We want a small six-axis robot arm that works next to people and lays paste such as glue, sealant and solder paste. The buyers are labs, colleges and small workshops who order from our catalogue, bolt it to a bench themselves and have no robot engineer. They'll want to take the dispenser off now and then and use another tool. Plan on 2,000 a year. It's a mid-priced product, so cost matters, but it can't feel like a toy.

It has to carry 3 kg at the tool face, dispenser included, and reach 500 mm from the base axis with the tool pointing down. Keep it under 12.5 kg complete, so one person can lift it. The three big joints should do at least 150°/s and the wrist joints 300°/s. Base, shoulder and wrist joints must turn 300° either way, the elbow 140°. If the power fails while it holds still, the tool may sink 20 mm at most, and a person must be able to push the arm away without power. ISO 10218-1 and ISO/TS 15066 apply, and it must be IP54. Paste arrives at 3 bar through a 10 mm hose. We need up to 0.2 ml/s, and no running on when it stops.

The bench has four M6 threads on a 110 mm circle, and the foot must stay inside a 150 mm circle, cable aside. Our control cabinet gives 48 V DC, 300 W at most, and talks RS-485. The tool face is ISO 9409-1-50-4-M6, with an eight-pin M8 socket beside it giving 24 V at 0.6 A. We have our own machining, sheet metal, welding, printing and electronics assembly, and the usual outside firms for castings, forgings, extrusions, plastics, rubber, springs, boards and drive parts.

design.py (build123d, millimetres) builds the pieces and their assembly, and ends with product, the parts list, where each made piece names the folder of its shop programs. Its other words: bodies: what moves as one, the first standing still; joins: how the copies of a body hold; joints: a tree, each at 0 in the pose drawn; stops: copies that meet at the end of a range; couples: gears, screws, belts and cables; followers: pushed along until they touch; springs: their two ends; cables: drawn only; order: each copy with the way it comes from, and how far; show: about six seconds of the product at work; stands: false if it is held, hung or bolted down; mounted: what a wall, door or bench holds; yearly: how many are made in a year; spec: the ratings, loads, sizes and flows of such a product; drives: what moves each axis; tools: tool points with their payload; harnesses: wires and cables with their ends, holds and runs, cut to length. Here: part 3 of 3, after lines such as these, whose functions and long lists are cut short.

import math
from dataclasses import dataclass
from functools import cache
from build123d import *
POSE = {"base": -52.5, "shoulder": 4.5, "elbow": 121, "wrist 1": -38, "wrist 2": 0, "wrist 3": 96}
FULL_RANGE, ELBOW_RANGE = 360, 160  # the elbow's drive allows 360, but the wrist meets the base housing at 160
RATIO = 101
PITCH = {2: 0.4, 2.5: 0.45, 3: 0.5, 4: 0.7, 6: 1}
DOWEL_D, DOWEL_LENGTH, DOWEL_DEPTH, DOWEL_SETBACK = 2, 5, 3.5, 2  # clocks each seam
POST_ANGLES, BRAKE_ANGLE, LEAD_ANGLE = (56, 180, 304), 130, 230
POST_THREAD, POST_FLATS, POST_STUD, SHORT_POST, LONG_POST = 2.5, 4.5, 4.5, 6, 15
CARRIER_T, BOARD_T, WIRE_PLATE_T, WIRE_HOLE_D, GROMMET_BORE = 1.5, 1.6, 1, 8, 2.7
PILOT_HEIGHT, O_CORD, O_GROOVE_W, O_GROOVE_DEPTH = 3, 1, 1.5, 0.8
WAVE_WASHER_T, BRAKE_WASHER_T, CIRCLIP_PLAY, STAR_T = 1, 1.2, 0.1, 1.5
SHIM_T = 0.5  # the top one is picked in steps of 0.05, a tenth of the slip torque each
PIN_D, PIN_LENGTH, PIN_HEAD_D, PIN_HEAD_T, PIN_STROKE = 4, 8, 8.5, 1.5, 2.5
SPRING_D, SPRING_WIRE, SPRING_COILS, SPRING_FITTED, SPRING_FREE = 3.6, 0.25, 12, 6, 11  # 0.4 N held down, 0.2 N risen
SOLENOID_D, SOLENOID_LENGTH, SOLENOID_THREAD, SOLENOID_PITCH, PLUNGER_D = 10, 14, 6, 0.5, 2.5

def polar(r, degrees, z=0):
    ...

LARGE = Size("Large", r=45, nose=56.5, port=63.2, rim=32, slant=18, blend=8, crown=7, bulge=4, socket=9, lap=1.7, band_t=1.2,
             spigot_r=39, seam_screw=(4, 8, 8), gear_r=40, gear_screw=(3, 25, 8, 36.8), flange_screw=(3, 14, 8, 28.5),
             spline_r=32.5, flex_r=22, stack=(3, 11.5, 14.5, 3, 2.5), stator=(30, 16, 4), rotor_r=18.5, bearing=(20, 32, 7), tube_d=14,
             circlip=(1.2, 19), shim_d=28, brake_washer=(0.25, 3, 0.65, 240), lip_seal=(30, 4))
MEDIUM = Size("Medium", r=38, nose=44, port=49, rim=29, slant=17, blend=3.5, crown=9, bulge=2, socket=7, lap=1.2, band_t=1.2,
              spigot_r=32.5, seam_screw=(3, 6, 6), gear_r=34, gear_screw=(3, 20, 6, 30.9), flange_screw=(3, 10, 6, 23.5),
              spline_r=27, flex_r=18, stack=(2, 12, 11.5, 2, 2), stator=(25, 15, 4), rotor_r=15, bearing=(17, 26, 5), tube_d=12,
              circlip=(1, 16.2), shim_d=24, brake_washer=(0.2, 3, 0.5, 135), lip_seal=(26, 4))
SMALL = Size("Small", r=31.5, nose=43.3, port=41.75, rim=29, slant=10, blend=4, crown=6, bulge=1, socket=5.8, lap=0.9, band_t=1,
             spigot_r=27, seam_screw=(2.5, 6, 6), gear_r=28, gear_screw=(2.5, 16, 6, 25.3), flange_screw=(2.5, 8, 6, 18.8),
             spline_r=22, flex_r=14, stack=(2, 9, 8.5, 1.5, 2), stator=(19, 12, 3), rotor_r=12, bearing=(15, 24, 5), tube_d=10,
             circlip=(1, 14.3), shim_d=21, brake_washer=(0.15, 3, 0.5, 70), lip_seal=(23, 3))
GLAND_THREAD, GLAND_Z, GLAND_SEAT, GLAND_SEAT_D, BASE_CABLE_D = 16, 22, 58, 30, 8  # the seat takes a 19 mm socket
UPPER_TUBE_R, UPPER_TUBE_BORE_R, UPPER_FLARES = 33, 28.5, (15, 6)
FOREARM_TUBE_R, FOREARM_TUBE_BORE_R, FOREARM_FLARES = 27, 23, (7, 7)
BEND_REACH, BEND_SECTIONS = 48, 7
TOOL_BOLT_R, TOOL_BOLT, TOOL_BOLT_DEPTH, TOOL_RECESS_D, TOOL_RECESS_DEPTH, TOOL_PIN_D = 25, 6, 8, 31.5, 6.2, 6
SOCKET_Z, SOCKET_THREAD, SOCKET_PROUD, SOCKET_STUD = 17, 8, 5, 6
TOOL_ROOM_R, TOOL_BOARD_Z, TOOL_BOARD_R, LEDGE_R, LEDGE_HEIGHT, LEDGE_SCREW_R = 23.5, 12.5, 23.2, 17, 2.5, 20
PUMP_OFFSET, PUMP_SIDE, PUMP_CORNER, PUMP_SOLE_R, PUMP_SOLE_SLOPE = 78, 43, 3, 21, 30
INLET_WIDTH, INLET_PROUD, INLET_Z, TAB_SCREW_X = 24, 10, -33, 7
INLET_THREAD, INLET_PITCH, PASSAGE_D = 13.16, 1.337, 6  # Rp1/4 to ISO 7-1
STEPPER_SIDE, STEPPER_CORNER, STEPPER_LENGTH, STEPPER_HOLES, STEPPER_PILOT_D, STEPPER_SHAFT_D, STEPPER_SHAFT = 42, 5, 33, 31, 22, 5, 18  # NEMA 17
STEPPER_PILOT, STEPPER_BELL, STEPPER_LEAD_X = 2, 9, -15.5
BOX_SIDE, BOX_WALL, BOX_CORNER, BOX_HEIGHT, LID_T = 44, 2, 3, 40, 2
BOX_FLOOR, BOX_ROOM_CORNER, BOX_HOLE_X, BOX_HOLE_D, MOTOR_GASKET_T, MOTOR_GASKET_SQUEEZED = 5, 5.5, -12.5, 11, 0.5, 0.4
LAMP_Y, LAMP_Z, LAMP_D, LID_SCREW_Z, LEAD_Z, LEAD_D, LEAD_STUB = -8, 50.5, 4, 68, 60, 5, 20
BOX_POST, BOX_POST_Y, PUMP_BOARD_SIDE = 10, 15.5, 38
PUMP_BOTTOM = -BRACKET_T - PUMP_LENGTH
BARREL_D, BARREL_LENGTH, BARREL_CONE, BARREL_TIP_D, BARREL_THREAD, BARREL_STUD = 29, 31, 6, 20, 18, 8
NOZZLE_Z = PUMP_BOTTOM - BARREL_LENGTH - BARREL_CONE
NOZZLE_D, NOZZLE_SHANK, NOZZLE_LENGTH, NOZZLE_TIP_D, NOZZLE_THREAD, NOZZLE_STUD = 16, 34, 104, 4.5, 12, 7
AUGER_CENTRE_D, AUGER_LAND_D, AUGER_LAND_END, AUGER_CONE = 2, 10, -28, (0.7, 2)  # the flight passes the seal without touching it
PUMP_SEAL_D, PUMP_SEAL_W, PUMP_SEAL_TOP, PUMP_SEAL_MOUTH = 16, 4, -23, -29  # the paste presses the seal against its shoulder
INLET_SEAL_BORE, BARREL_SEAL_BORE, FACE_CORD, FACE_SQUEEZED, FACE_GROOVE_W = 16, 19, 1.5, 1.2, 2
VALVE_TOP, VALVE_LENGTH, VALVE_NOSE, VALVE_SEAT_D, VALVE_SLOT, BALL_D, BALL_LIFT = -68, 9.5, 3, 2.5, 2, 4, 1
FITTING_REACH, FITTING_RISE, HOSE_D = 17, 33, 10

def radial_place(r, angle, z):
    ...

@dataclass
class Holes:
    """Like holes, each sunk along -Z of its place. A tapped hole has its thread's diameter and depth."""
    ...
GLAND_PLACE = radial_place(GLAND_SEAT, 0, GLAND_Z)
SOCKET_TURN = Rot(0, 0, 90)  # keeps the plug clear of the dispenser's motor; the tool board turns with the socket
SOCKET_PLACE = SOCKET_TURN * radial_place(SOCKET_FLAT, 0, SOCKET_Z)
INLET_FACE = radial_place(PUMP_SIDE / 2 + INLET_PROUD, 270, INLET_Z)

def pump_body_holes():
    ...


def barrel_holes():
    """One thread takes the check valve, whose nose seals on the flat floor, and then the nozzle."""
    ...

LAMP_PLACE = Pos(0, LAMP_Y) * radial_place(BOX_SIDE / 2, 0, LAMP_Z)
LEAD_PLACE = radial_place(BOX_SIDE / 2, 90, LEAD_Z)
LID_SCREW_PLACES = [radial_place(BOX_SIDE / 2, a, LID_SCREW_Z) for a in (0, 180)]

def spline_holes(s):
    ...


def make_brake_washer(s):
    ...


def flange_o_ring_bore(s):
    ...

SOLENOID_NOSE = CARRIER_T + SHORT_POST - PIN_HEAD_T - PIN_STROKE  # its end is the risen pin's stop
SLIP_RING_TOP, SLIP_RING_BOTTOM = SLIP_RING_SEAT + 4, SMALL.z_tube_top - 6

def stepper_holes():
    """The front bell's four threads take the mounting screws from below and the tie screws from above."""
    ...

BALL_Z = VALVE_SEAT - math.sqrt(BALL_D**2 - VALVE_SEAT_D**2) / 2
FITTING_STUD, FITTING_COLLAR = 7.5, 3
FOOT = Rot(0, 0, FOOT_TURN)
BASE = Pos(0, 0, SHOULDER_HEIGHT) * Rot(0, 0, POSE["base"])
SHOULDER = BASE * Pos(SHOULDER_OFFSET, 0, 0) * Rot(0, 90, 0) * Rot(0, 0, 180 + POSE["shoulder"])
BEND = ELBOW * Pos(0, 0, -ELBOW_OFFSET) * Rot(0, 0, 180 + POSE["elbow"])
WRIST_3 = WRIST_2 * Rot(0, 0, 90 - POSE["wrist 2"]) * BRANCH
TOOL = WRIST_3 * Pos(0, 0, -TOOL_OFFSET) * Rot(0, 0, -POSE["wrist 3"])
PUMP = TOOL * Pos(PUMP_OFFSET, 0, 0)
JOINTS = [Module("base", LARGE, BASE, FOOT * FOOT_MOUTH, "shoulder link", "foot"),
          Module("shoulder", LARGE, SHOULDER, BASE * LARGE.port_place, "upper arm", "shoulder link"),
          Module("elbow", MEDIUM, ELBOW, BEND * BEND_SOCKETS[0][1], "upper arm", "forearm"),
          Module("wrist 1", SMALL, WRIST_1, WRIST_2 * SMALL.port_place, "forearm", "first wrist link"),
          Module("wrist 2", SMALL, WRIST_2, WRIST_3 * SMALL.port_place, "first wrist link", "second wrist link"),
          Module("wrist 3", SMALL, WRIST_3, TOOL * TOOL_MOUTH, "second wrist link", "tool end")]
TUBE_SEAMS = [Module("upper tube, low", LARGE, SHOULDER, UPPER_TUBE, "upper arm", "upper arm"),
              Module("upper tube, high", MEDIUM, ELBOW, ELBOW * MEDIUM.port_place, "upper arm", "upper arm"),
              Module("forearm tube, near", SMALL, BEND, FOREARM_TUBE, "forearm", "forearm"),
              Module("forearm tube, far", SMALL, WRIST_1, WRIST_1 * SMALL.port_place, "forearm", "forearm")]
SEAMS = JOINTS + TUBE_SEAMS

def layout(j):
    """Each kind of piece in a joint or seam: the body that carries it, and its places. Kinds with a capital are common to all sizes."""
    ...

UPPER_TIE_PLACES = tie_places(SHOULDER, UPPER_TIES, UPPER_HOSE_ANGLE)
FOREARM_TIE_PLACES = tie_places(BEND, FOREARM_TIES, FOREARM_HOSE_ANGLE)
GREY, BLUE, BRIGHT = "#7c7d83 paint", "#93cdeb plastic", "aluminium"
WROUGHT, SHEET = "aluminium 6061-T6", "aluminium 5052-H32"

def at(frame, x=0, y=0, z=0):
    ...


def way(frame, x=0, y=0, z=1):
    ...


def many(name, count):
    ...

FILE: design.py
def copies(j, kind):
    """The names of a joint's copies of one kind."""
    common = kind[0].isupper()
    before = sum(len(layout(k)[kind][1]) for k in SEAMS[:SEAMS.index(j)] if kind in layout(k) and (common or k.size is j.size))
    return many(kind if common else f"{j.size.name} {kind}", before + len(layout(j)[kind][1]))[before:]


def one(j, kind):
    return copies(j, kind)[0]


def made(material, finish):
    return {"material": material, "finish": finish}


def bought(name, material, grams, finish=None, threads=()):
    return {"bought": name, "material": material, "grams": grams, "finish": finish or material, "threads": list(threads)}


def standard(name, thread, length, *_):
    return {"bought": f"{name} M{thread:g}x{length}"}


def male(d, pitch, start, end):
    return [{"male": True, "d": d, "pitch": pitch, "from": [0, 0, start], "to": [0, 0, end]}]


def tapped(*groups):
    return [{"male": False, "d": h.d, "pitch": h.pitch, "from": at(p), "to": at(p, z=-h.depth)} for h in groups if h.kind == "tapped" for p in h.places]


def standoff(length):
    threads = male(POST_THREAD, PITCH[POST_THREAD], 0, -POST_STUD) + tapped(Holes([Pos(0, 0, length)], POST_THREAD, min(length - 1.5, 6), "tapped"))
    return bought(f"hexagon standoff, male-female, M2.5 x {length}", "brass C360", round(0.13 * length, 1), "brass", threads)


def module_pieces(s, gear_size, motor_torque, grams):
    """The pieces of one size of joint. grams: stator, rotor, outer ring, inner ring, flexspline, circular spline, wave generator."""
    (d, outside, _), (strip, turns, _, newtons) = s.bearing, s.brake_washer
    wave_spring = f"nested wave spring washer for a {d} mm shaft, 17-7 PH, {turns} turns of {strip} strip, {newtons} N at {BRAKE_WASHER_T} high"
    motor = f"frameless three-phase servo motor {2 * s.stator_r} x {s.stator[1]}, 48 V, {motor_torque} N m rated, {3 * motor_torque:.1f} N m peak"
    gear = f"high-torque strain wave reducer size {gear_size}, {RATIO}:1, hollow hat type with crossed roller bearing, outside and holes to order"
    bearing = {"bought": "BEARING " + {20: "6804", 17: "6803", 15: "6802"}[d]}
    gear_parts = ("roller outer ring", "roller inner ring", "flexspline", "circular spline", "wave generator")
    kinds = {
        "housing": made("aluminium A380", GREY), "cap": made("PC-ABS", BLUE), "gasket": made("foam", "black rubber"),
        "band": made("rubber NBR", "black rubber"), "slide ring": {**made("acetal (POM)", "#8a8b90 plastic"), "flexible": True},
        "output flange": made("aluminium 7075-T6", BRIGHT), "wire tube": made(WROUGHT, BRIGHT), "motor shaft": made("alloy steel 42CrMo4", "steel"),
        "seal plate": made(WROUGHT, BRIGHT), "brake star": made("spring steel", "blackened steel"), "carrier plate": made("galvanised steel DX51D", "zinc steel"),
        "wire plate": made(SHEET, BRIGHT), "drive board": made("FR4", "green plastic"), "tube bush": made("acetal (POM)", "white plastic"),
        "stator": bought(motor, "copper", grams[0]), "rotor": bought(motor, "steel C45", grams[1], "blackened steel"),
        **{kind: bought(gear, "bearing steel 100Cr6", g, "steel") for kind, g in zip(gear_parts, grams[2:])},
        **dict.fromkeys(("rear inner ring", "rear outer ring", "front inner ring", "front outer ring"), bearing),
        "gear screw": standard("ISO4762", *s.gear_screw), "flange screw": standard("ISO4762", *s.flange_screw), "seam screw": standard("ISO7380", *s.seam_screw),
        "flange seal": {"bought": f"ORING {flange_o_ring_bore(s):g}x{O_CORD}"},
        "lip seal": bought(f"low-drag shaft lip seal {2 * s.land_r:g} x {s.lip_seal[0]} x {s.lip_w}, springless, coated lip, 5 N mm", "rubber NBR", 1.5, "black rubber"),
        "preload washer": {**bought(f"bearing preload wave washer for a {outside} mm seat", "spring steel", 0.35, "blackened steel"), "flexible": True},
        "brake washer": {**bought(wave_spring, "stainless spring steel 301", round(make_brake_washer(s).volume * 0.0078, 1), "steel"), "flexible": True},
        "brake shim": bought(f"hardened shim ring DIN 988 {d} x {s.shim_d} x {SHIM_T}", "spring steel", 0.9, "steel"),
        "circlip": bought(f"circlip DIN 471 {d} x {s.clip_t}", "spring steel", 1, "blackened steel"),
        "motor encoder ring": bought(f"reflective optical code ring {2 * s.motor_ring_r:g} mm, 318 lines an inch and index, on a hub", WROUGHT, 3, "chrome"),
        "output encoder ring": bought(f"absolute magnetic encoder ring {2 * s.output_ring_r:g} mm, two poles", "stainless steel 430", 3, "blackened steel")}
    kinds["circular spline"]["threads"] = tapped(spline_holes(s))
    return {f"{s.name} {kind}": entry for kind, entry in kinds.items()}


SOLENOID = "tubular push solenoid 10 x 14, 12 V, 1.2 W, stroke 2.5, 0.4 N at its start and 1.2 N held, rod through both ends"
SLIP_RING = "capsule slip ring 7.9 mm, 4 circuits, 60 V, 2 A"
STEPPER = "stepper motor NEMA 17, 33 long, 0.22 N m, 1 A, leads out of the rear face to order"
THRUST_BEARING = "thrust ball bearing F5-12M, 5 x 12 x 4"
CHECK_VALVE = "screw-in ball check valve M12 x 1, spring-loaded, opens at 3.5 bar"  # shut against the 3 bar feed until the screw turns
PIECES = {
    **module_pieces(LARGE, 17, 0.5, (250, 80, 205, 150, 48, 145, 55)),
    **module_pieces(MEDIUM, 14, 0.3, (170, 48, 130, 82, 25, 112, 32)),
    **module_pieces(SMALL, 11, 0.12, (72, 20, 70, 40, 14, 60, 15)),
    **dict.fromkeys(("Foot", "Upper tube", "Forearm tube", "Tool flange", "Dispenser bracket", "Inlet block", "Control box"), made(WROUGHT, BRIGHT)),
    **dict.fromkeys(("Foot gasket", "Lid gasket"), made("foam", "black rubber")), "Motor gasket": made("rubber NBR", "black rubber"),
    **dict.fromkeys(("Tool board", "Pump board"), made("FR4", "green plastic")),
    "Foot cover": made(SHEET, BRIGHT), "Elbow bend": made("aluminium A356", GREY),
    "Brake pin": made("bolt steel 23MnB4", "nickel"), "Brake spring": made("stainless steel 304", "steel"),
    "Pump body": {**made(WROUGHT, BRIGHT), "threads": tapped(*pump_body_holes().values())},
    "Pump barrel": {**made("acetal (POM)", "white plastic"), "threads": male(BARREL_THREAD, 1, PUMP_BOTTOM + 2, PUMP_BOTTOM + BARREL_STUD - 1) + tapped(*barrel_holes())},
    "Feed screw": made("stainless steel 420", "steel"), "Box lid": made("ABS", "black plastic"),
    **dict.fromkeys(("Cap screw", "Lid screw", "Tool board screw"), {**standard("ISO7380", 2.5, 6), "finish": "steel"}),
    "Cover screw": standard("ISO7380", 2.5, 8), "Pump board screw": standard("ISO7380", 2.5, 5),
    **dict.fromkeys(("Pump screw", "Box screw"), standard("ISO4762", 3, 30)),  # the box screws take the place of the motor's tie screws
    **dict.fromkeys(("Inlet screw", "Tab screw"), standard("ISO4762", 3, 12)),
    "Bracket screw": standard("ISO4762", TOOL_BOLT, 10), "Motor screw": standard("ISO4762", 3, 8), "Set screw": standard("ISO4026", 3, 4),
    "Seam dowel": {"bought": f"ISO2338 {DOWEL_D}x{DOWEL_LENGTH}"}, "Tool dowel": {"bought": f"ISO2338 {TOOL_PIN_D}x12"},
    "Cable gland": {"bought": f"GLAND M{GLAND_THREAD}"},
    "Inlet seal": {"bought": f"ORING {INLET_SEAL_BORE}x{FACE_CORD}"}, "Barrel seal": {"bought": f"ORING {BARREL_SEAL_BORE}x{FACE_CORD}"},
    "Short standoff": standoff(SHORT_POST), "Long standoff": standoff(LONG_POST), "Box standoff": standoff(BOX_POST),
    "Cap washer": bought("sealing washer 2.6 x 5 x 0.5", "PA6", 0.01, "white plastic"),
    "Trunk grommet": bought(f"slit grommet for an 8 mm hole, bore {GROMMET_BORE}", "rubber NBR", 0.2, "black rubber"),
    "Lead grommet": bought("strain relief grommet for an 8 mm hole and 5 mm cable", "rubber NBR", 0.2, "black rubber"),
    "Brake solenoid": bought(SOLENOID, "steel C45", 7, "zinc steel", male(SOLENOID_THREAD, SOLENOID_PITCH, 0, -SOLENOID_NOSE)),
    "Brake plunger": bought(SOLENOID, "steel C45", 1.5, "steel"),
    "Slip ring": bought(SLIP_RING, "PC", 2, "black plastic"), "Slip ring rotor": bought(SLIP_RING, "PC", 1, "black plastic"),
    "Tool socket": bought("M8 panel socket, 8 pins, 30 V, 1.5 A, IP67, with leads", "brass C360", 3, "chrome", male(SOCKET_THREAD, 1, 0, -SOCKET_STUD)),
    "Thrust washer": bought(THRUST_BEARING, "bearing steel 100Cr6", 0.7, "steel"), "Thrust race": bought(THRUST_BEARING, "bearing steel 100Cr6", 1.4, "steel"),
    "Check valve": bought(CHECK_VALVE, "stainless steel 303", 6, "steel", male(NOZZLE_THREAD, 1, VALVE_TOP - VALVE_LENGTH, VALVE_TOP - VALVE_NOSE)),
    "Valve ball": bought(CHECK_VALVE, "stainless steel 420", 0.3, "steel"),
    "Stepper": bought(STEPPER, "steel C45", 212, "#26262c paint", tapped(*stepper_holes())), "Stepper shaft": bought(STEPPER, "steel C45", 7, "steel"),
    "Nozzle": bought("tapered dispensing nozzle 104 mm, M12 x 1", "PP", 7, "#d3d8c2 plastic", male(NOZZLE_THREAD, 1, 0, NOZZLE_STUD)),
    "Hose elbow": bought("compression elbow R1/4 taper for 10 mm hose, with PTFE tape", "PP", 12, "white plastic", male(INLET_THREAD, INLET_PITCH, 0, -FITTING_STUD)),
    "Pump seal": bought(f"pressure shaft seal {AUGER_LAND_D} x {PUMP_SEAL_D} x {PUMP_SEAL_W}, supported lip, 10 bar", "rubber FKM", 1, "black rubber"),
    "Light pipe": bought("press-in light pipe 4 mm", "PC", 0.1, "#a6f078 plastic"),
    **dict.fromkeys(("Upper hose tie", "Forearm hose tie"), {**bought("cable tie 3.6 x 300", "PA6", 1.2, "black plastic"), "flexible": True})}
PIECES = {name: entry if "bought" in entry else {"folder": name.lower().replace(" ", "_"), **entry} for name, entry in PIECES.items()}


def put(names, frame, side, travel):
    """A step in which copies come in along the frame's Z, from one side."""
    return {"put": [names] if isinstance(names, str) else names, "from": way(frame, z=side), "travel": travel}


def driven(names, places, travel=15):
    return [put(name, place, 1, travel) for name, place in zip(names, places)]


def group(name, first, *steps):
    return {"group": name, "steps": [{"put": [first]}, *steps]}


def seam_steps(j, kind):
    return driven(copies(j, kind), layout(j)[kind][1])


def module_steps(j):
    """The reducer is pressed onto the bare shaft, which stands on an anvil, and goes into the housing with the rotor as one cartridge.

    The drive board is centred by the tube bush before the posts above it are tightened.
    """
    named = lambda kinds: [name for kind in kinds for name in ([f"@{j.name} {kind[1:]}"] if kind[0] == "@" else copies(j, kind))]
    front = lambda *kinds: put(named(kinds), j.frame, -1, 110)
    rear = lambda *kinds: put(named(kinds), j.frame, 1, 90)
    shims, posts = ([put(name, j.frame, 1, 60) for name in copies(j, kind)] for kind in ("brake shim", "Short standoff"))
    clips = [{"put": [name], "in_place": "opened"} for name in copies(j, "circlip")]
    slip_ring = [put(["Slip ring-1", "Slip ring rotor-1"], j.frame, 1, 40)] * (j is JOINTS[-1])
    return [group(f"{j.name} seal", one(j, "seal plate"), rear("lip seal")),
            group(f"{j.name} cartridge", one(j, "motor shaft"), front("@seal"),
                  front("flexspline", "roller outer ring", "roller inner ring", "circular spline", "wave generator"),
                  front("front inner ring", "front outer ring"), rear("rotor"), rear("rear inner ring", "rear outer ring")),
            group(f"{j.name} output", one(j, "output flange"), rear("wire tube"), rear("flange seal"), rear("preload washer"), *seam_steps(j, "Seam dowel")),
            group(f"{j.name} carrier", one(j, "carrier plate"), rear("Brake solenoid", "Brake plunger")),
            group(f"{j.name} board", one(j, "drive board"), front("tube bush")),
            group(f"{j.name} joint", one(j, "housing"), front("stator"), front("@cartridge"), front("gear screw"),
                  front("slide ring"), front("@output"), front("flange screw"), rear("Brake spring"), rear("Brake pin"),
                  clips[0], shims[0], rear("brake star"), shims[1], rear("brake washer"), shims[2], clips[1],
                  rear("motor encoder ring"), rear("output encoder ring"), *posts[:3], rear("@carrier"), *posts[3:6],
                  rear("@board"), *posts[6:], rear("wire plate"), rear("Long standoff"), *slip_ring)]


def seam_closed(j, comer, side):
    return [put(comer, j.mouth, side, 40), *seam_steps(j, "seam screw"), {"put": copies(j, "band"), "in_place": "opened"}]


TOOL_STEPS = [group("tool end", "Tool flange-1", put("Tool board-1", TOOL, 1, 35), put(many("Tool board screw", 3), TOOL, 1, 35),
                    put("Tool socket-1", TOOL * SOCKET_PLACE, 1, 15))]
PUMP_STEPS = [
    {"group": "pump drive", "steps": [
        {"put": ["Stepper-1", "Stepper shaft-1"]}, put("Motor gasket-1", PUMP, 1, 10), put("Control box-1", PUMP, 1, 20), put(many("Box screw", 4), PUMP, 1, 75),
        put(many("Box standoff", 2), PUMP, 1, 45), put("Pump board-1", PUMP, 1, 35), put(many("Pump board screw", 2), PUMP, 1, 35),
        put("Light pipe-1", PUMP * LAMP_PLACE, 1, 10), put("Lead grommet-1", PUMP * LEAD_PLACE, 1, 10),
        put("Lid gasket-1", PUMP, 1, 10), put("Box lid-1", PUMP, 1, 20), *driven(many("Lid screw", 2), [PUMP * p for p in LID_SCREW_PLACES])]},
    group("pump", "Pump body-1", put("Pump seal-1", PUMP, -1, 30), put("Barrel seal-1", PUMP, -1, 10), put("Pump barrel-1", PUMP, -1, 20),
          put(["Check valve-1", "Valve ball-1"], PUMP, -1, 25), *driven(["Inlet seal-1", "Inlet block-1"], [PUMP * INLET_FACE] * 2),
          put(many("Inlet screw", 2), PUMP * INLET_FACE, 1, 20)),
    group("dispenser", "Dispenser bracket-1", put("Tool dowel-1", PUMP, 1, 15), put("@pump drive", PUMP, 1, 30), put(many("Motor screw", 2), PUMP, -1, 20),
          put(["Thrust washer-1", "Thrust race-1"], PUMP, -1, 20), put("Feed screw-1", PUMP, -1, 20), put("Set screw-1", PUMP * radial_place(0, 0, 0), 1, 10),
          put("@pump", PUMP, -1, 60), put(many("Pump screw", 2), PUMP, -1, 60), put(many("Tab screw", 2), PUMP, 1, 20),
          put("Hose elbow-1", PUMP * INLET_FACE, 1, 15), put("Nozzle-1", PUMP, -1, 20))]
# Each trunk is threaded with its plugs on before its seam is closed, the base cable with the foot cover off; the harnesses name the step after
ORDER = [
    group("foot", "Foot-1", put("Cable gland-1", FOOT * GLAND_PLACE, 1, 20), put("Foot gasket-1", FOOT, -1, 15), put("Foot cover-1", FOOT, -1, 15),
          put(many("Cover screw", 4), FOOT, -1, 15)),
    *[step for j in JOINTS for step in module_steps(j)],
    group("upper tube", "Upper tube-1", *[step for j in TUBE_SEAMS[:2] for step in seam_steps(j, "Seam dowel")]),
    group("forearm tube", "Forearm tube-1", *[step for j in TUBE_SEAMS[2:] for step in seam_steps(j, "Seam dowel")]),
    *TOOL_STEPS, *PUMP_STEPS, {"put": ["@foot"]},
    *seam_closed(JOINTS[0], "@base joint", 1), *seam_closed(JOINTS[1], "@shoulder joint", 1), *seam_closed(TUBE_SEAMS[0], "@upper tube", 1),
    *seam_closed(TUBE_SEAMS[1], "@elbow joint", -1), *seam_closed(JOINTS[2], "Elbow bend-1", -1), *seam_closed(TUBE_SEAMS[2], "@forearm tube", 1),
    *seam_closed(TUBE_SEAMS[3], "@wrist 1 joint", -1), *seam_closed(JOINTS[3], "@wrist 2 joint", -1), *seam_closed(JOINTS[4], "@wrist 3 joint", -1),
    *seam_closed(JOINTS[5], "@tool end", -1), {"put": many("Trunk grommet", 5), "in_place": "opened"},
    *[put(copies(j, kind), j.frame, 1, 45) for j in JOINTS for kind in ("gasket", "cap", "Cap washer", "Cap screw")],
    put("@dispenser", TOOL, -1, 15), put(many("Bracket screw", 4), TOOL, -1, 25),
    {"put": many("Upper hose tie", 2) + many("Forearm hose tie", 2), "in_place": "tied"}]

FEED = ["Stepper shaft-1", "Feed screw-1", "Set screw-1", "Thrust race-1"]
BODIES = {"foot": [], "shoulder link": [], "upper arm": ["Upper tube-1", *many("Upper hose tie", 2)],
          "forearm": ["Elbow bend-1", "Forearm tube-1", *many("Forearm hose tie", 2)], "first wrist link": [], "second wrist link": ["Slip ring-1"],
          "tool end": ["Slip ring rotor-1", *many("Bracket screw", 4),
                       *(n for g in TOOL_STEPS + PUMP_STEPS for step in g["steps"] for n in step["put"] if n[0] != "@" and n not in (*FEED, "Valve ball-1"))],
          "feed screw": FEED, "valve ball": ["Valve ball-1"]}
for seam in SEAMS:
    for piece_kind, (carrier, _) in layout(seam).items():
        BODIES.setdefault(carrier, []).extend(copies(seam, piece_kind))

# "glue" is retaining compound on metal seats and soft silicone on the slip ring; all threads in metal get thread locker
MODULE_JOINS = [("stator", "housing", "glue"), ("rotor", "motor shaft", "glue"), ("wave generator", "motor shaft", "press"),
                ("rear inner ring", "motor shaft", "press"), ("front inner ring", "motor shaft", "press"), ("tube bush", "drive board", "press"),
                ("lip seal", "seal plate", "press"), ("slide ring", "housing", "press"), ("wire tube", "output flange", "press"),
                ("Seam dowel", "output flange", "press"), ("motor encoder ring", "motor shaft", "glue"), ("output encoder ring", "wire tube", "glue")]
JOINS = [*[[one(j, a), one(j, b), how] for j in JOINTS for a, b, how in MODULE_JOINS],
         *[[one(j, "Seam dowel"), tube, "press"] for j, tube in zip(TUBE_SEAMS, ["Upper tube-1"] * 2 + ["Forearm tube-1"] * 2)],
         *[[tie, f"{link} tube-1", "tie"] for link in ("Upper", "Forearm") for tie in many(f"{link} hose tie", 2)],
         ["Slip ring-1", one(JOINTS[-1], "wire plate"), "glue"], ["Slip ring rotor-1", one(JOINTS[-1], "wire tube"), "glue"],
         ["Tool dowel-1", "Dispenser bracket-1", "press"], ["Pump seal-1", "Pump body-1", "press"], ["Light pipe-1", "Control box-1", "press"]]

AXES, COUPLES, DRIVES, FOLLOWERS, STOPS, SPRINGS = [], [], [], [], [], []
# Rated and peak N m, degrees a second. Rated is the lesser of what the motor gives through a gear of 80%, less 0.5 N m for the lip seal
# (39, 23, 9), and the running mean that the gear bears (51, 14, 11). The level forearm with full payload lies between rated and peak.
RATINGS = {LARGE: (39, 56, 180), MEDIUM: (14, 28, 180), SMALL: (9, 12, 360)}

for module, near, far in zip(JOINTS, list(BODIES), list(BODIES)[1:]):
    size, (motor, brake, clutch, plunger) = module.size, (f"{module.name} {part}" for part in ("rotor", "brake", "star", "plunger"))
    line = {"at": at(module.frame, z=size.z_roller), "axis": way(module.frame, z=-1 if size is SMALL else 1)}
    limit = ELBOW_RANGE if module.name == "elbow" else FULL_RANGE
    # The bare wrist 3 is endless; with the dispenser on, the controller keeps it off the wrist's housings
    travel = {} if module is JOINTS[-1] else {"range": [-limit - POSE[module.name], limit - POSE[module.name]]}
    pin = module.frame * Pos(polar(size.pin_r, BRAKE_ANGLE, size.z_deck - PIN_LENGTH))
    AXES += [{"name": module.name, "type": "hinge", "on": near, "moves": far, **line, **travel},
             {"name": motor, "type": "hinge", "on": module.case, "moves": motor, **line},
             # The star, of hardened strip, is gripped between two flat shims with MoS2 paste (friction 0.12). In a hard stop it slips
             # at 71, 34 or 15 N m at the joint: over the drive's peak, and well under the 143, 70 or 32 that the gear bears for a moment.
             {"name": clutch, "type": "hinge", "on": motor, "moves": clutch, **line, "holds_by": [copies(module, "brake shim")[1], one(module, "brake star")]},
             *[{"name": name, "type": "slide", "on": module.case, "moves": name, "at": at(pin), "axis": way(pin), "range": [0, PIN_STROKE]}
               for name in (plunger, brake)]]
    FOLLOWERS.append({"joint": brake, "between": [one(module, "Brake pin"), one(module, "Brake plunger")], "toward": 1})
    COUPLES.append({"follows": motor, "drive": module.name, "ratio": RATIO if module.case == near else -RATIO, "unit": True,
                    "between": [one(module, "wave generator"), one(module, "circular spline" if module.case == near else "flexspline")]})
    DRIVES.append({"joint": module.name, "by": [one(module, "stator"), one(module, "rotor")], "brake": True, **dict(zip(("rated", "peak", "speed"), RATINGS[size]))})
    STOPS += [{"joint": plunger, "at": end, "between": [one(module, "Brake plunger"), one(module, "Brake solenoid")]} for end in (0, PIN_STROKE)]
    SPRINGS.append({"copy": one(module, "Brake spring"), "from": [module.case, at(pin, z=-SPRING_FITTED)], "to": [brake, at(pin)]})
AXES.append({"name": "feed", "type": "hinge", "on": "tool end", "moves": "feed screw", "at": at(PUMP), "axis": way(PUMP)})  # the right-hand flight pumps down
DRIVES.append({"joint": "feed", "by": ["Stepper-1", "Stepper shaft-1"], "rated": 0.15, "peak": 0.22, "speed": 2520})
AXES.append({"name": "valve", "type": "slide", "on": "tool end", "moves": "valve ball", "at": at(PUMP, z=BALL_Z), "axis": way(PUMP, z=-1),
             "range": [0, BALL_LIFT], "holds_by": "load"})
STOPS += [{"joint": "valve", "at": end, "between": ["Valve ball-1", "Check valve-1"]} for end in (0, BALL_LIFT)]

POWER, BUS = (("+48V", "red"), ("GND", "black")), (("BUS_A", "white"), ("BUS_B", "blue"))
TRUNK_AMPS, POWER_AWG, WRIST_AWG, BUS_AWG = 6.3, 20, 22, 26  # in PTFE the power wires bear 8.8 and 6.6 A, more than the cabinet's fuse passes
TOOL_AMPS = 0.4  # at 48 V, for 0.6 A at the tool socket
PHASES = (("PHASE_U", "red"), ("PHASE_V", "white"), ("PHASE_W", "black"))
MOTOR_WIRE = {LARGE: (22, 3.5), MEDIUM: (24, 2.2), SMALL: (26, 1.5)}  # AWG, rated A
BUS_AMPS = 0.05
WRIST_TRUNK = 125  # its loose, fine-stranded wires take the turn by twisting in the hollow shaft; more length has no room
# Free lengths under a cap: axis loops (power, bus), port loops (power, bus), motor lead, brake lead
LOOPS = {LARGE: ((38, 35), (50, 50), 65, 22), MEDIUM: ((38, 35), (45, 42), 60, 20), SMALL: ((38, 35), (40, 35), 55, 18)}


def harness(name, after, ends, runs, wires, holds=None, **more):
    return {"name": name, "after": after, "ends": ends, "holds": holds or {}, "runs": runs, "wires": wires, **more}


def straight(cores, awg, amps, first="a", second="b", start=1):
    """Wires from pin to pin in turn; start is the first end's first pin."""
    return [[net, f"{first}.{k + start}", f"{second}.{k + 1}", f"AWG{awg} PTFE flex {colour}", BUS_AMPS if "BUS" in net else amps]
            for k, (net, colour) in enumerate(cores)]


def jacket(kind, diameter, wires):
    """The outside cable whose cores these wires are."""
    cores = [[net, str(k + 1), str(k + 1), size.split()[-1] + " 0.14 mm2" * ("BUS" in net), amps] for k, (net, _, _, size, amps) in enumerate(wires)]
    return [{"kind": kind, "d": diameter, "from": "outside", "to": "a", "cores": cores}]


def lead_end(copy, place, pitch):
    return {"on": copy, "by": "lead", "at": at(place), "out": way(place), "row": way(place, 0, 1, 0), "pitch": pitch}


def plug(board, ref, threaded=False, **more):
    return {"board": board, "ref": ref, "fitted_in_place": threaded, **more}


def trunk_plugs(j, power, bus):
    """Two slim plugs, which pass the hollow shaft one after the other."""
    board, alike = one(j, "drive board"), "none needed: like sockets carry the same nets"
    return plug(board, power, keyed=alike, amps=8), plug(board, bus, keyed=alike)


def axis_way(j):
    """The trunk wires that leave a joint through its hollow shaft: plugs, hold, loops between these, and way on."""
    s, grommet = j.size, one(j, "Trunk grommet")
    return (trunk_plugs(j, "J1", "J5"), {"by": grommet, "after": grommet, "at": at(j.frame, z=s.z_wire_plate + WIRE_PLATE_T / 2), "along": way(j.frame)},
            [[length, at(j.frame, x, -s.tube_r - 2, s.z_cap_seat + z)] for length, (x, z) in zip(LOOPS[s][0], ((-2, 0), (3, -5)))],
            [at(j.frame), at(j.frame, z=s.z_boss)])


def port_way(j):
    """The same for those that leave it through the side port."""
    s = j.size
    return (trunk_plugs(j, "J2", "J6"),
            {"tie": one(j, "wire plate"), "at": at(j.frame, s.tie_r, 0, s.z_wire_plate + WIRE_PLATE_T + 1.7), "along": way(j.frame, 1, 0, 0)},
            [[length, at(j.frame, x, s.tube_r + 3, s.z_cap_seat + z)] for length, (x, z) in zip(LOOPS[s][1], ((2, -1), (7, -7)))],
            [at(j.frame, *p) for p in ((s.way_r + 1, 0, s.z_board), (s.way_r + 1.5, 0, s.z_carrier), (s.r - 2, 0, 1.5))])


def trunk(name, seam, near, far, length, between=(), cover="braid", awg=POWER_AWG):
    (a, a_hold, a_loops, a_way), (b, b_hold, b_loops, b_way) = near, far
    runs = [["a", *a_loops[0], "ha"], ["a_bus", *a_loops[1], "ha"], {"via": ["ha", length, *a_way, *between, *b_way[::-1], "hb"], "cover": cover},
            ["hb", *b_loops[0], "b"], ["hb", *b_loops[1], "b_bus"]]
    wires = straight(POWER, awg, TRUNK_AMPS) + straight(BUS, BUS_AWG, BUS_AMPS, "a_bus", "b_bus")
    return harness(name, one(seam, "band"), dict(zip(("a", "a_bus", "b", "b_bus"), a + b)), runs, wires, {"ha": a_hold, "hb": b_hold})


def base_cable():
    (power, bus), grommet, loops, shaft = axis_way(JOINTS[0])
    gland, wires = FOOT * GLAND_PLACE, straight(POWER, POWER_AWG, TRUNK_AMPS) + straight(BUS, BUS_AWG, BUS_AMPS, "a", "b_bus", 3)
    ends = {"outside": {"by": "open", "at": at(gland, z=90), "out": way(gland, z=-1)},
            "a": {"by": "strip", "at": at(gland, z=-18), "along": way(gland, z=-1)}, "b": power, "b_bus": bus}
    holds = {"gland": {"by": "Cable gland-1", "at": at(gland, z=12), "along": way(gland)}, "hb": grommet}
    runs = [["outside", 78, "gland", 30, "a"],
            {"via": ["a", 245, at(FOOT, -10, 0, GLAND_Z), at(FOOT, -24, 0, 40), at(FOOT, z=70), *shaft[::-1], "hb"], "cover": "braid"},
            ["hb", *loops[0], "b"], ["hb", *loops[1], "b_bus"]]
    return harness("Base cable", one(JOINTS[0], "band"), ends, runs, wires, holds, cables=jacket("4x0.5 screened cable, grey", BASE_CABLE_D, wires))


def joint_leads(j):
    s, board, name = j.size, one(j, "drive board"), j.name.capitalize()
    winding = j.frame * radial_place(s.stator_r - 1.3, LEAD_ANGLE, s.z_winding - 1)
    rise = [at(j.frame, *polar(s.way_r + 1, LEAD_ANGLE, z)) for z in (s.z_carrier, s.z_wire_plate + 3)]
    coil = j.frame * Pos(polar(s.pin_r, BRAKE_ANGLE, s.z_carrier + CARRIER_T + SOLENOID_LENGTH)) * Rot(0, 0, -90) * Pos(3.4, 0)
    return [harness(f"{name} motor", f"@{j.name} board", {"a": lead_end(one(j, "stator"), winding, 1.3), "b": plug(board, "J3", True)},
                    [["a", LOOPS[s][2], *rise, "b"]], straight(PHASES, *MOTOR_WIRE[s])),
            harness(f"{name} brake", f"@{j.name} board", {"a": lead_end(one(j, "Brake solenoid"), coil, 1.3), "b": plug(board, "J4")},
                    [["a", LOOPS[s][3], "b"]], straight((("+12V_RUN", "red"), ("BRAKE", "blue")), 28, 0.1))]


def tool_leads():
    board, through = "Tool board-1", straight((("+48V_TOOL", "red"), POWER[1], *BUS), 28, TOOL_AMPS)
    top, bottom = WRIST_3 * Pos(0, 0, SLIP_RING_TOP) * Rot(0, 0, 90), WRIST_3 * SOCKET_TURN * Pos(0, 0, SLIP_RING_BOTTOM) * Rot(180, 0, 0)
    service_loop = [at(TOOL * SOCKET_TURN, x, y, TOOL_BOARD_Z + 13) for x, y in ((8, -2), (13, -11), (4, -18), (-9, -15), (-14, -6))]
    socket = TOOL * SOCKET_PLACE * Pos(0, 0, -SOCKET_STUD) * Rot(180, 0, 0)
    pins = zip("AI2 AI3 TI1 TI0 +24V TO1 TO0 GND".split(), "white brown green yellow grey pink blue red".split())
    return [harness("Slip ring, fixed", "Slip ring-1", {"a": lead_end("Slip ring-1", top, 1), "b": plug(one(JOINTS[-1], "drive board"), "J7")},
                    [["a", 34, "b"]], through),
            harness("Slip ring, turning", one(JOINTS[4], "band"), {"a": lead_end("Slip ring rotor-1", bottom, 1), "b": plug(board, "J1")},
                    [["a", 135, at(WRIST_3, z=SMALL.z_boss), *service_loop, "b"]], through),
            harness("Tool socket", "Tool socket-1", {"a": lead_end("Tool socket-1", socket, 0.7), "b": plug(board, "J2", True)},
                    [["a", 25, at(TOOL * SOCKET_TURN, 14, 2, TOOL_BOARD_Z + 10), "b"]], straight(pins, 30, 0.6))]


def pump_leads():
    board, grommet, notch = "Pump board-1", PUMP * LEAD_PLACE, PUMP * Pos(STEPPER_LEAD_X, 0, STEPPER_LENGTH)
    coils = straight(zip("COIL_A1 COIL_A2 COIL_B1 COIL_B2".split(), "black green red blue".split()), 26, 1)
    wires = straight((("+24V", "red"), POWER[1], *BUS), 26, 0.6)
    ends = {"outside": {"by": "open", "body": "tool end", "at": at(grommet, z=LEAD_STUB), "out": way(grommet, z=-1)},
            "a": {"by": "strip", "body": "tool end", "at": at(grommet, z=-10), "along": way(grommet, z=-1)}, "b": plug(board, "J1", True, keyed="red housing")}
    holds = {"grommet": {"by": "Lead grommet-1", "at": at(grommet, z=-BOX_WALL / 2), "along": way(grommet)}}
    return [harness("Stepper", board, {"a": lead_end("Stepper-1", notch, 1.1), "b": plug(board, "J2", keyed="white housing")},
                    [["a", 40, at(notch, z=BOX_FLOOR + BOX_POST + 8), "b"]], coils),
            harness("Dispenser lead", "Lead grommet-1", ends, [["outside", LEAD_STUB + BOX_WALL / 2, "grommet", 9, "a", 32, "b"]], wires, holds,
                    cables=jacket("4x0.14 screened cable, grey", LEAD_D, wires))]


base, shoulder, elbow, wrist_1, wrist_2, wrist_3 = JOINTS
HARNESSES = [base_cable(),
             trunk("Base to shoulder", shoulder, port_way(base), axis_way(shoulder), 165),
             trunk("Shoulder to elbow", TUBE_SEAMS[1], port_way(shoulder), port_way(elbow), 265, cover="twisted"),
             trunk("Elbow to wrist 1", TUBE_SEAMS[3], axis_way(elbow), port_way(wrist_1), 345, [at(BEND, 12, 0, 12), at(BEND, BEND_REACH)]),
             trunk("Wrist 1 to 2", wrist_1, axis_way(wrist_1), port_way(wrist_2), WRIST_TRUNK, awg=WRIST_AWG),
             trunk("Wrist 2 to 3", wrist_2, axis_way(wrist_2), port_way(wrist_3), WRIST_TRUNK, awg=WRIST_AWG),
             *[leads for j in JOINTS for leads in joint_leads(j)], *tool_leads(), *pump_leads()]


def dress(diameter, finish, turn, *stretches):
    """A line from the dispenser through the four ties to the table; turn: degrees from the hose round each tube."""
    tied = lambda places, r: [p * Rot(0, 0, turn) * Pos(r + diameter / 2, 0, 0) for p in places[::-1]]
    gap = turn / 2
    spots = [*[(body, frame * Pos(p)) for body, frame, points in stretches for p in points],
             *[("forearm", p) for p in tied(FOREARM_TIE_PLACES, FOREARM_TUBE_R)],
             *[("forearm", BEND * Pos(x, y + gap, z - gap)) for x, y, z in ((57, -33, -20), (23, -31, -20), (-8, -21, -20), (-30, 2, -8))],
             *[("upper arm", SHOULDER * Pos(x, y + gap, z - gap)) for x, y, z in ((235, -56, -68), (188, -66, -26), (148, -40, -26))],
             *[("upper arm", p) for p in tied(UPPER_TIE_PLACES, UPPER_TUBE_R)],
             ("upper arm", SHOULDER * Pos(68, gap - 34, -46 - gap)), ("shoulder link", BASE * Pos(15, 62 + gap, -20 - gap)),
             *[("foot", Pos(x, y, z - gap)) for x, y, z in ((-48, 74, 49), (-92, 88, 34), (-145, 122, 22), (-200, 165, 10))]]
    points = [place.position for _, place in spots]
    headings = [(after - before).normalized() for before, after in zip(points[:1] + points, points[1:] + points[-1:])]
    return {"d": diameter, "finish": finish, "through": [[body, at(place), [round(v, 3) for v in h]] for (body, place), h in zip(spots, headings)]}


# Rails: 48 V, 6.3 A from the control cabinet, by the base cable and the trunk from board to board (J1, J2), with RS-485 beside it (J5, J6).
#   The cabinet holds the mains parts, the 6.3 A fuse and the braking resistor, and shares its 300 W out among the joints.
#   Each drive board has a bulk capacitor and a suppressor, and steps down to 12 V, 0.2 A (gates, brake) and 3.3 V, 0.15 A (logic, encoders).
#   Fuse F1, 1 A, on the last drive board guards J7, the slip ring and the tool board, which steps down to 24 V, 0.6 A (tool socket) and 3.3 V.
# Motors: three half bridges on the joint's own board, by the motor lead on J3.
# Brakes: transistors Q8 and Q7 in series, and the lead on J4; without current the spring lifts the pin into the star's path.
# Encoders: U8 reads the output's magnet ring, and U9 the motor's optical ring, both from the board's underside, so they have no cable.
#   The magnet ring tells which turn the motor is on; the optical ring and its index give commutation and the fine angle.
# Stop: the button and contactors stand with the cabinet and cut the 48 V. Under 43 V or over 56 V comparator U11 opens Q8, which takes
#   the 12 V from gates and brake; at full speed a motor gives back 40 V at most, so it cannot keep its brake off. Monitor U10, a second
#   processor, holds Q8 open from then on, and also opens it when angle, speed or current differ from what U1 reports. There is no fan.
# Dispenser: 24 V, 0.6 A by its own lead; the pump board drives the stepper from J2.
HOSE_Y = -PUMP_SIDE / 2 - INLET_PROUD - FITTING_REACH
CABLES = [dress(HOSE_D, "#12a3a3 plastic", 0, ("tool end", PUMP, [(0, HOSE_Y, -12), (0, HOSE_Y, 0), (0, HOSE_Y, 25), (-2, -35, 81), (-13, -4, 133), (-39, 28, 166)]),
                ("forearm", BEND, [(172, -89, 82), (145, -52, 24), (125, -33, -10)])),
          dress(LEAD_D, "#3a3a40 plastic", 16, ("tool end", PUMP, [(0, BOX_SIDE / 2 + LEAD_STUB, LEAD_Z), (0, 50, LEAD_Z + 1), (-1, 58, 72), (-11, 57, 95)]),
                ("forearm", BEND, [(202, -45, 109), (178, -47, 36), (172, -33, -25), (140, -15, -35)]))]

RING = [(-2.9, -3.8, 4.9, -2.7, 0, -2.9), (-7.9, -5.7, 8.2, -5, 1.9, -7.8), (-12.6, -4.1, 7.3, -4.9, 4.4, -12.3), (-14.4, 0.6, 1.7, -1.7, 5.8, -14.2),
        (-12.8, 6.5, -6.9, 3.7, 5.3, -12.8), (-9, 11.6, -15.5, 9.2, 3.3, -9), (-4.2, 14.6, -21.2, 12.4, 0.5, -4.2), (0.4, 14.7, -22, 12.1, -2, 0.4),
        (3.7, 12.1, -17.9, 8.6, -3.4, 3.6), (4.7, 7.9, -11.1, 3.8, -3.1, 4.6), (3.2, 3.4, -4.3, 0.3, -1.6, 3.1), (0, 0, 0, 0, 0, 0)]
LIFTED, ASIDE = (0, -9.2, -22.6, 31.8, 0, 0), (75, 10, -55, 20, -30, 45)
SHOW = [*[{"move": {**dict(zip(POSE, angles)), "feed": 360 * (k + 1)}, "seconds": 0.22, "steady": True} for k, angles in enumerate(RING)],
        *[{"move": dict(zip(POSE, angles)), "seconds": seconds} for angles, seconds in ((LIFTED, 0.6), (ASIDE, 1.2), (LIFTED, 1.2), (RING[-1], 0.6))]]

product = {
    "name": "Six-axis collaborative robot arm with paste dispenser",
    "yearly": 2000,
    "pieces": PIECES,
    "bodies": BODIES,
    "joins": JOINS,
    "joints": AXES,
    "couples": COUPLES,
    "drives": DRIVES,
    "followers": FOLLOWERS,
    "stops": STOPS,
    "springs": SPRINGS,
    "tools": [{"on": "Tool flange-1", "at": at(TOOL), "payload_kg": 3}],
    "harnesses": HARNESSES,
    "cables": CABLES,
    "order": ORDER,
    "show": SHOW,
    "stands": False,
    "mounted": ["Foot-1"],
    "spec": {"grams": 11200, "volts": 48, "watts": 300, "ip": 54, "mates": [["Foot-1", "PCD 110"], ["Tool flange-1", "PCD 50"]],
             "loads": [{"on": "Tool flange-1", "newtons": 30, "way": [0, 0, -1], "at": at(TOOL, TOOL_BOLT_R - 6)}],
             "flows": [{"of": "paste", "bar": 3, "in": at(PUMP, 0, HOSE_Y, INLET_Z + 10), "out": at(PUMP, z=NOZZLE_Z - NOZZLE_LENGTH + 2), "bore": 1,
                        "open": {"valve": BALL_LIFT}, "shut": {"valve": 0}}]},
}
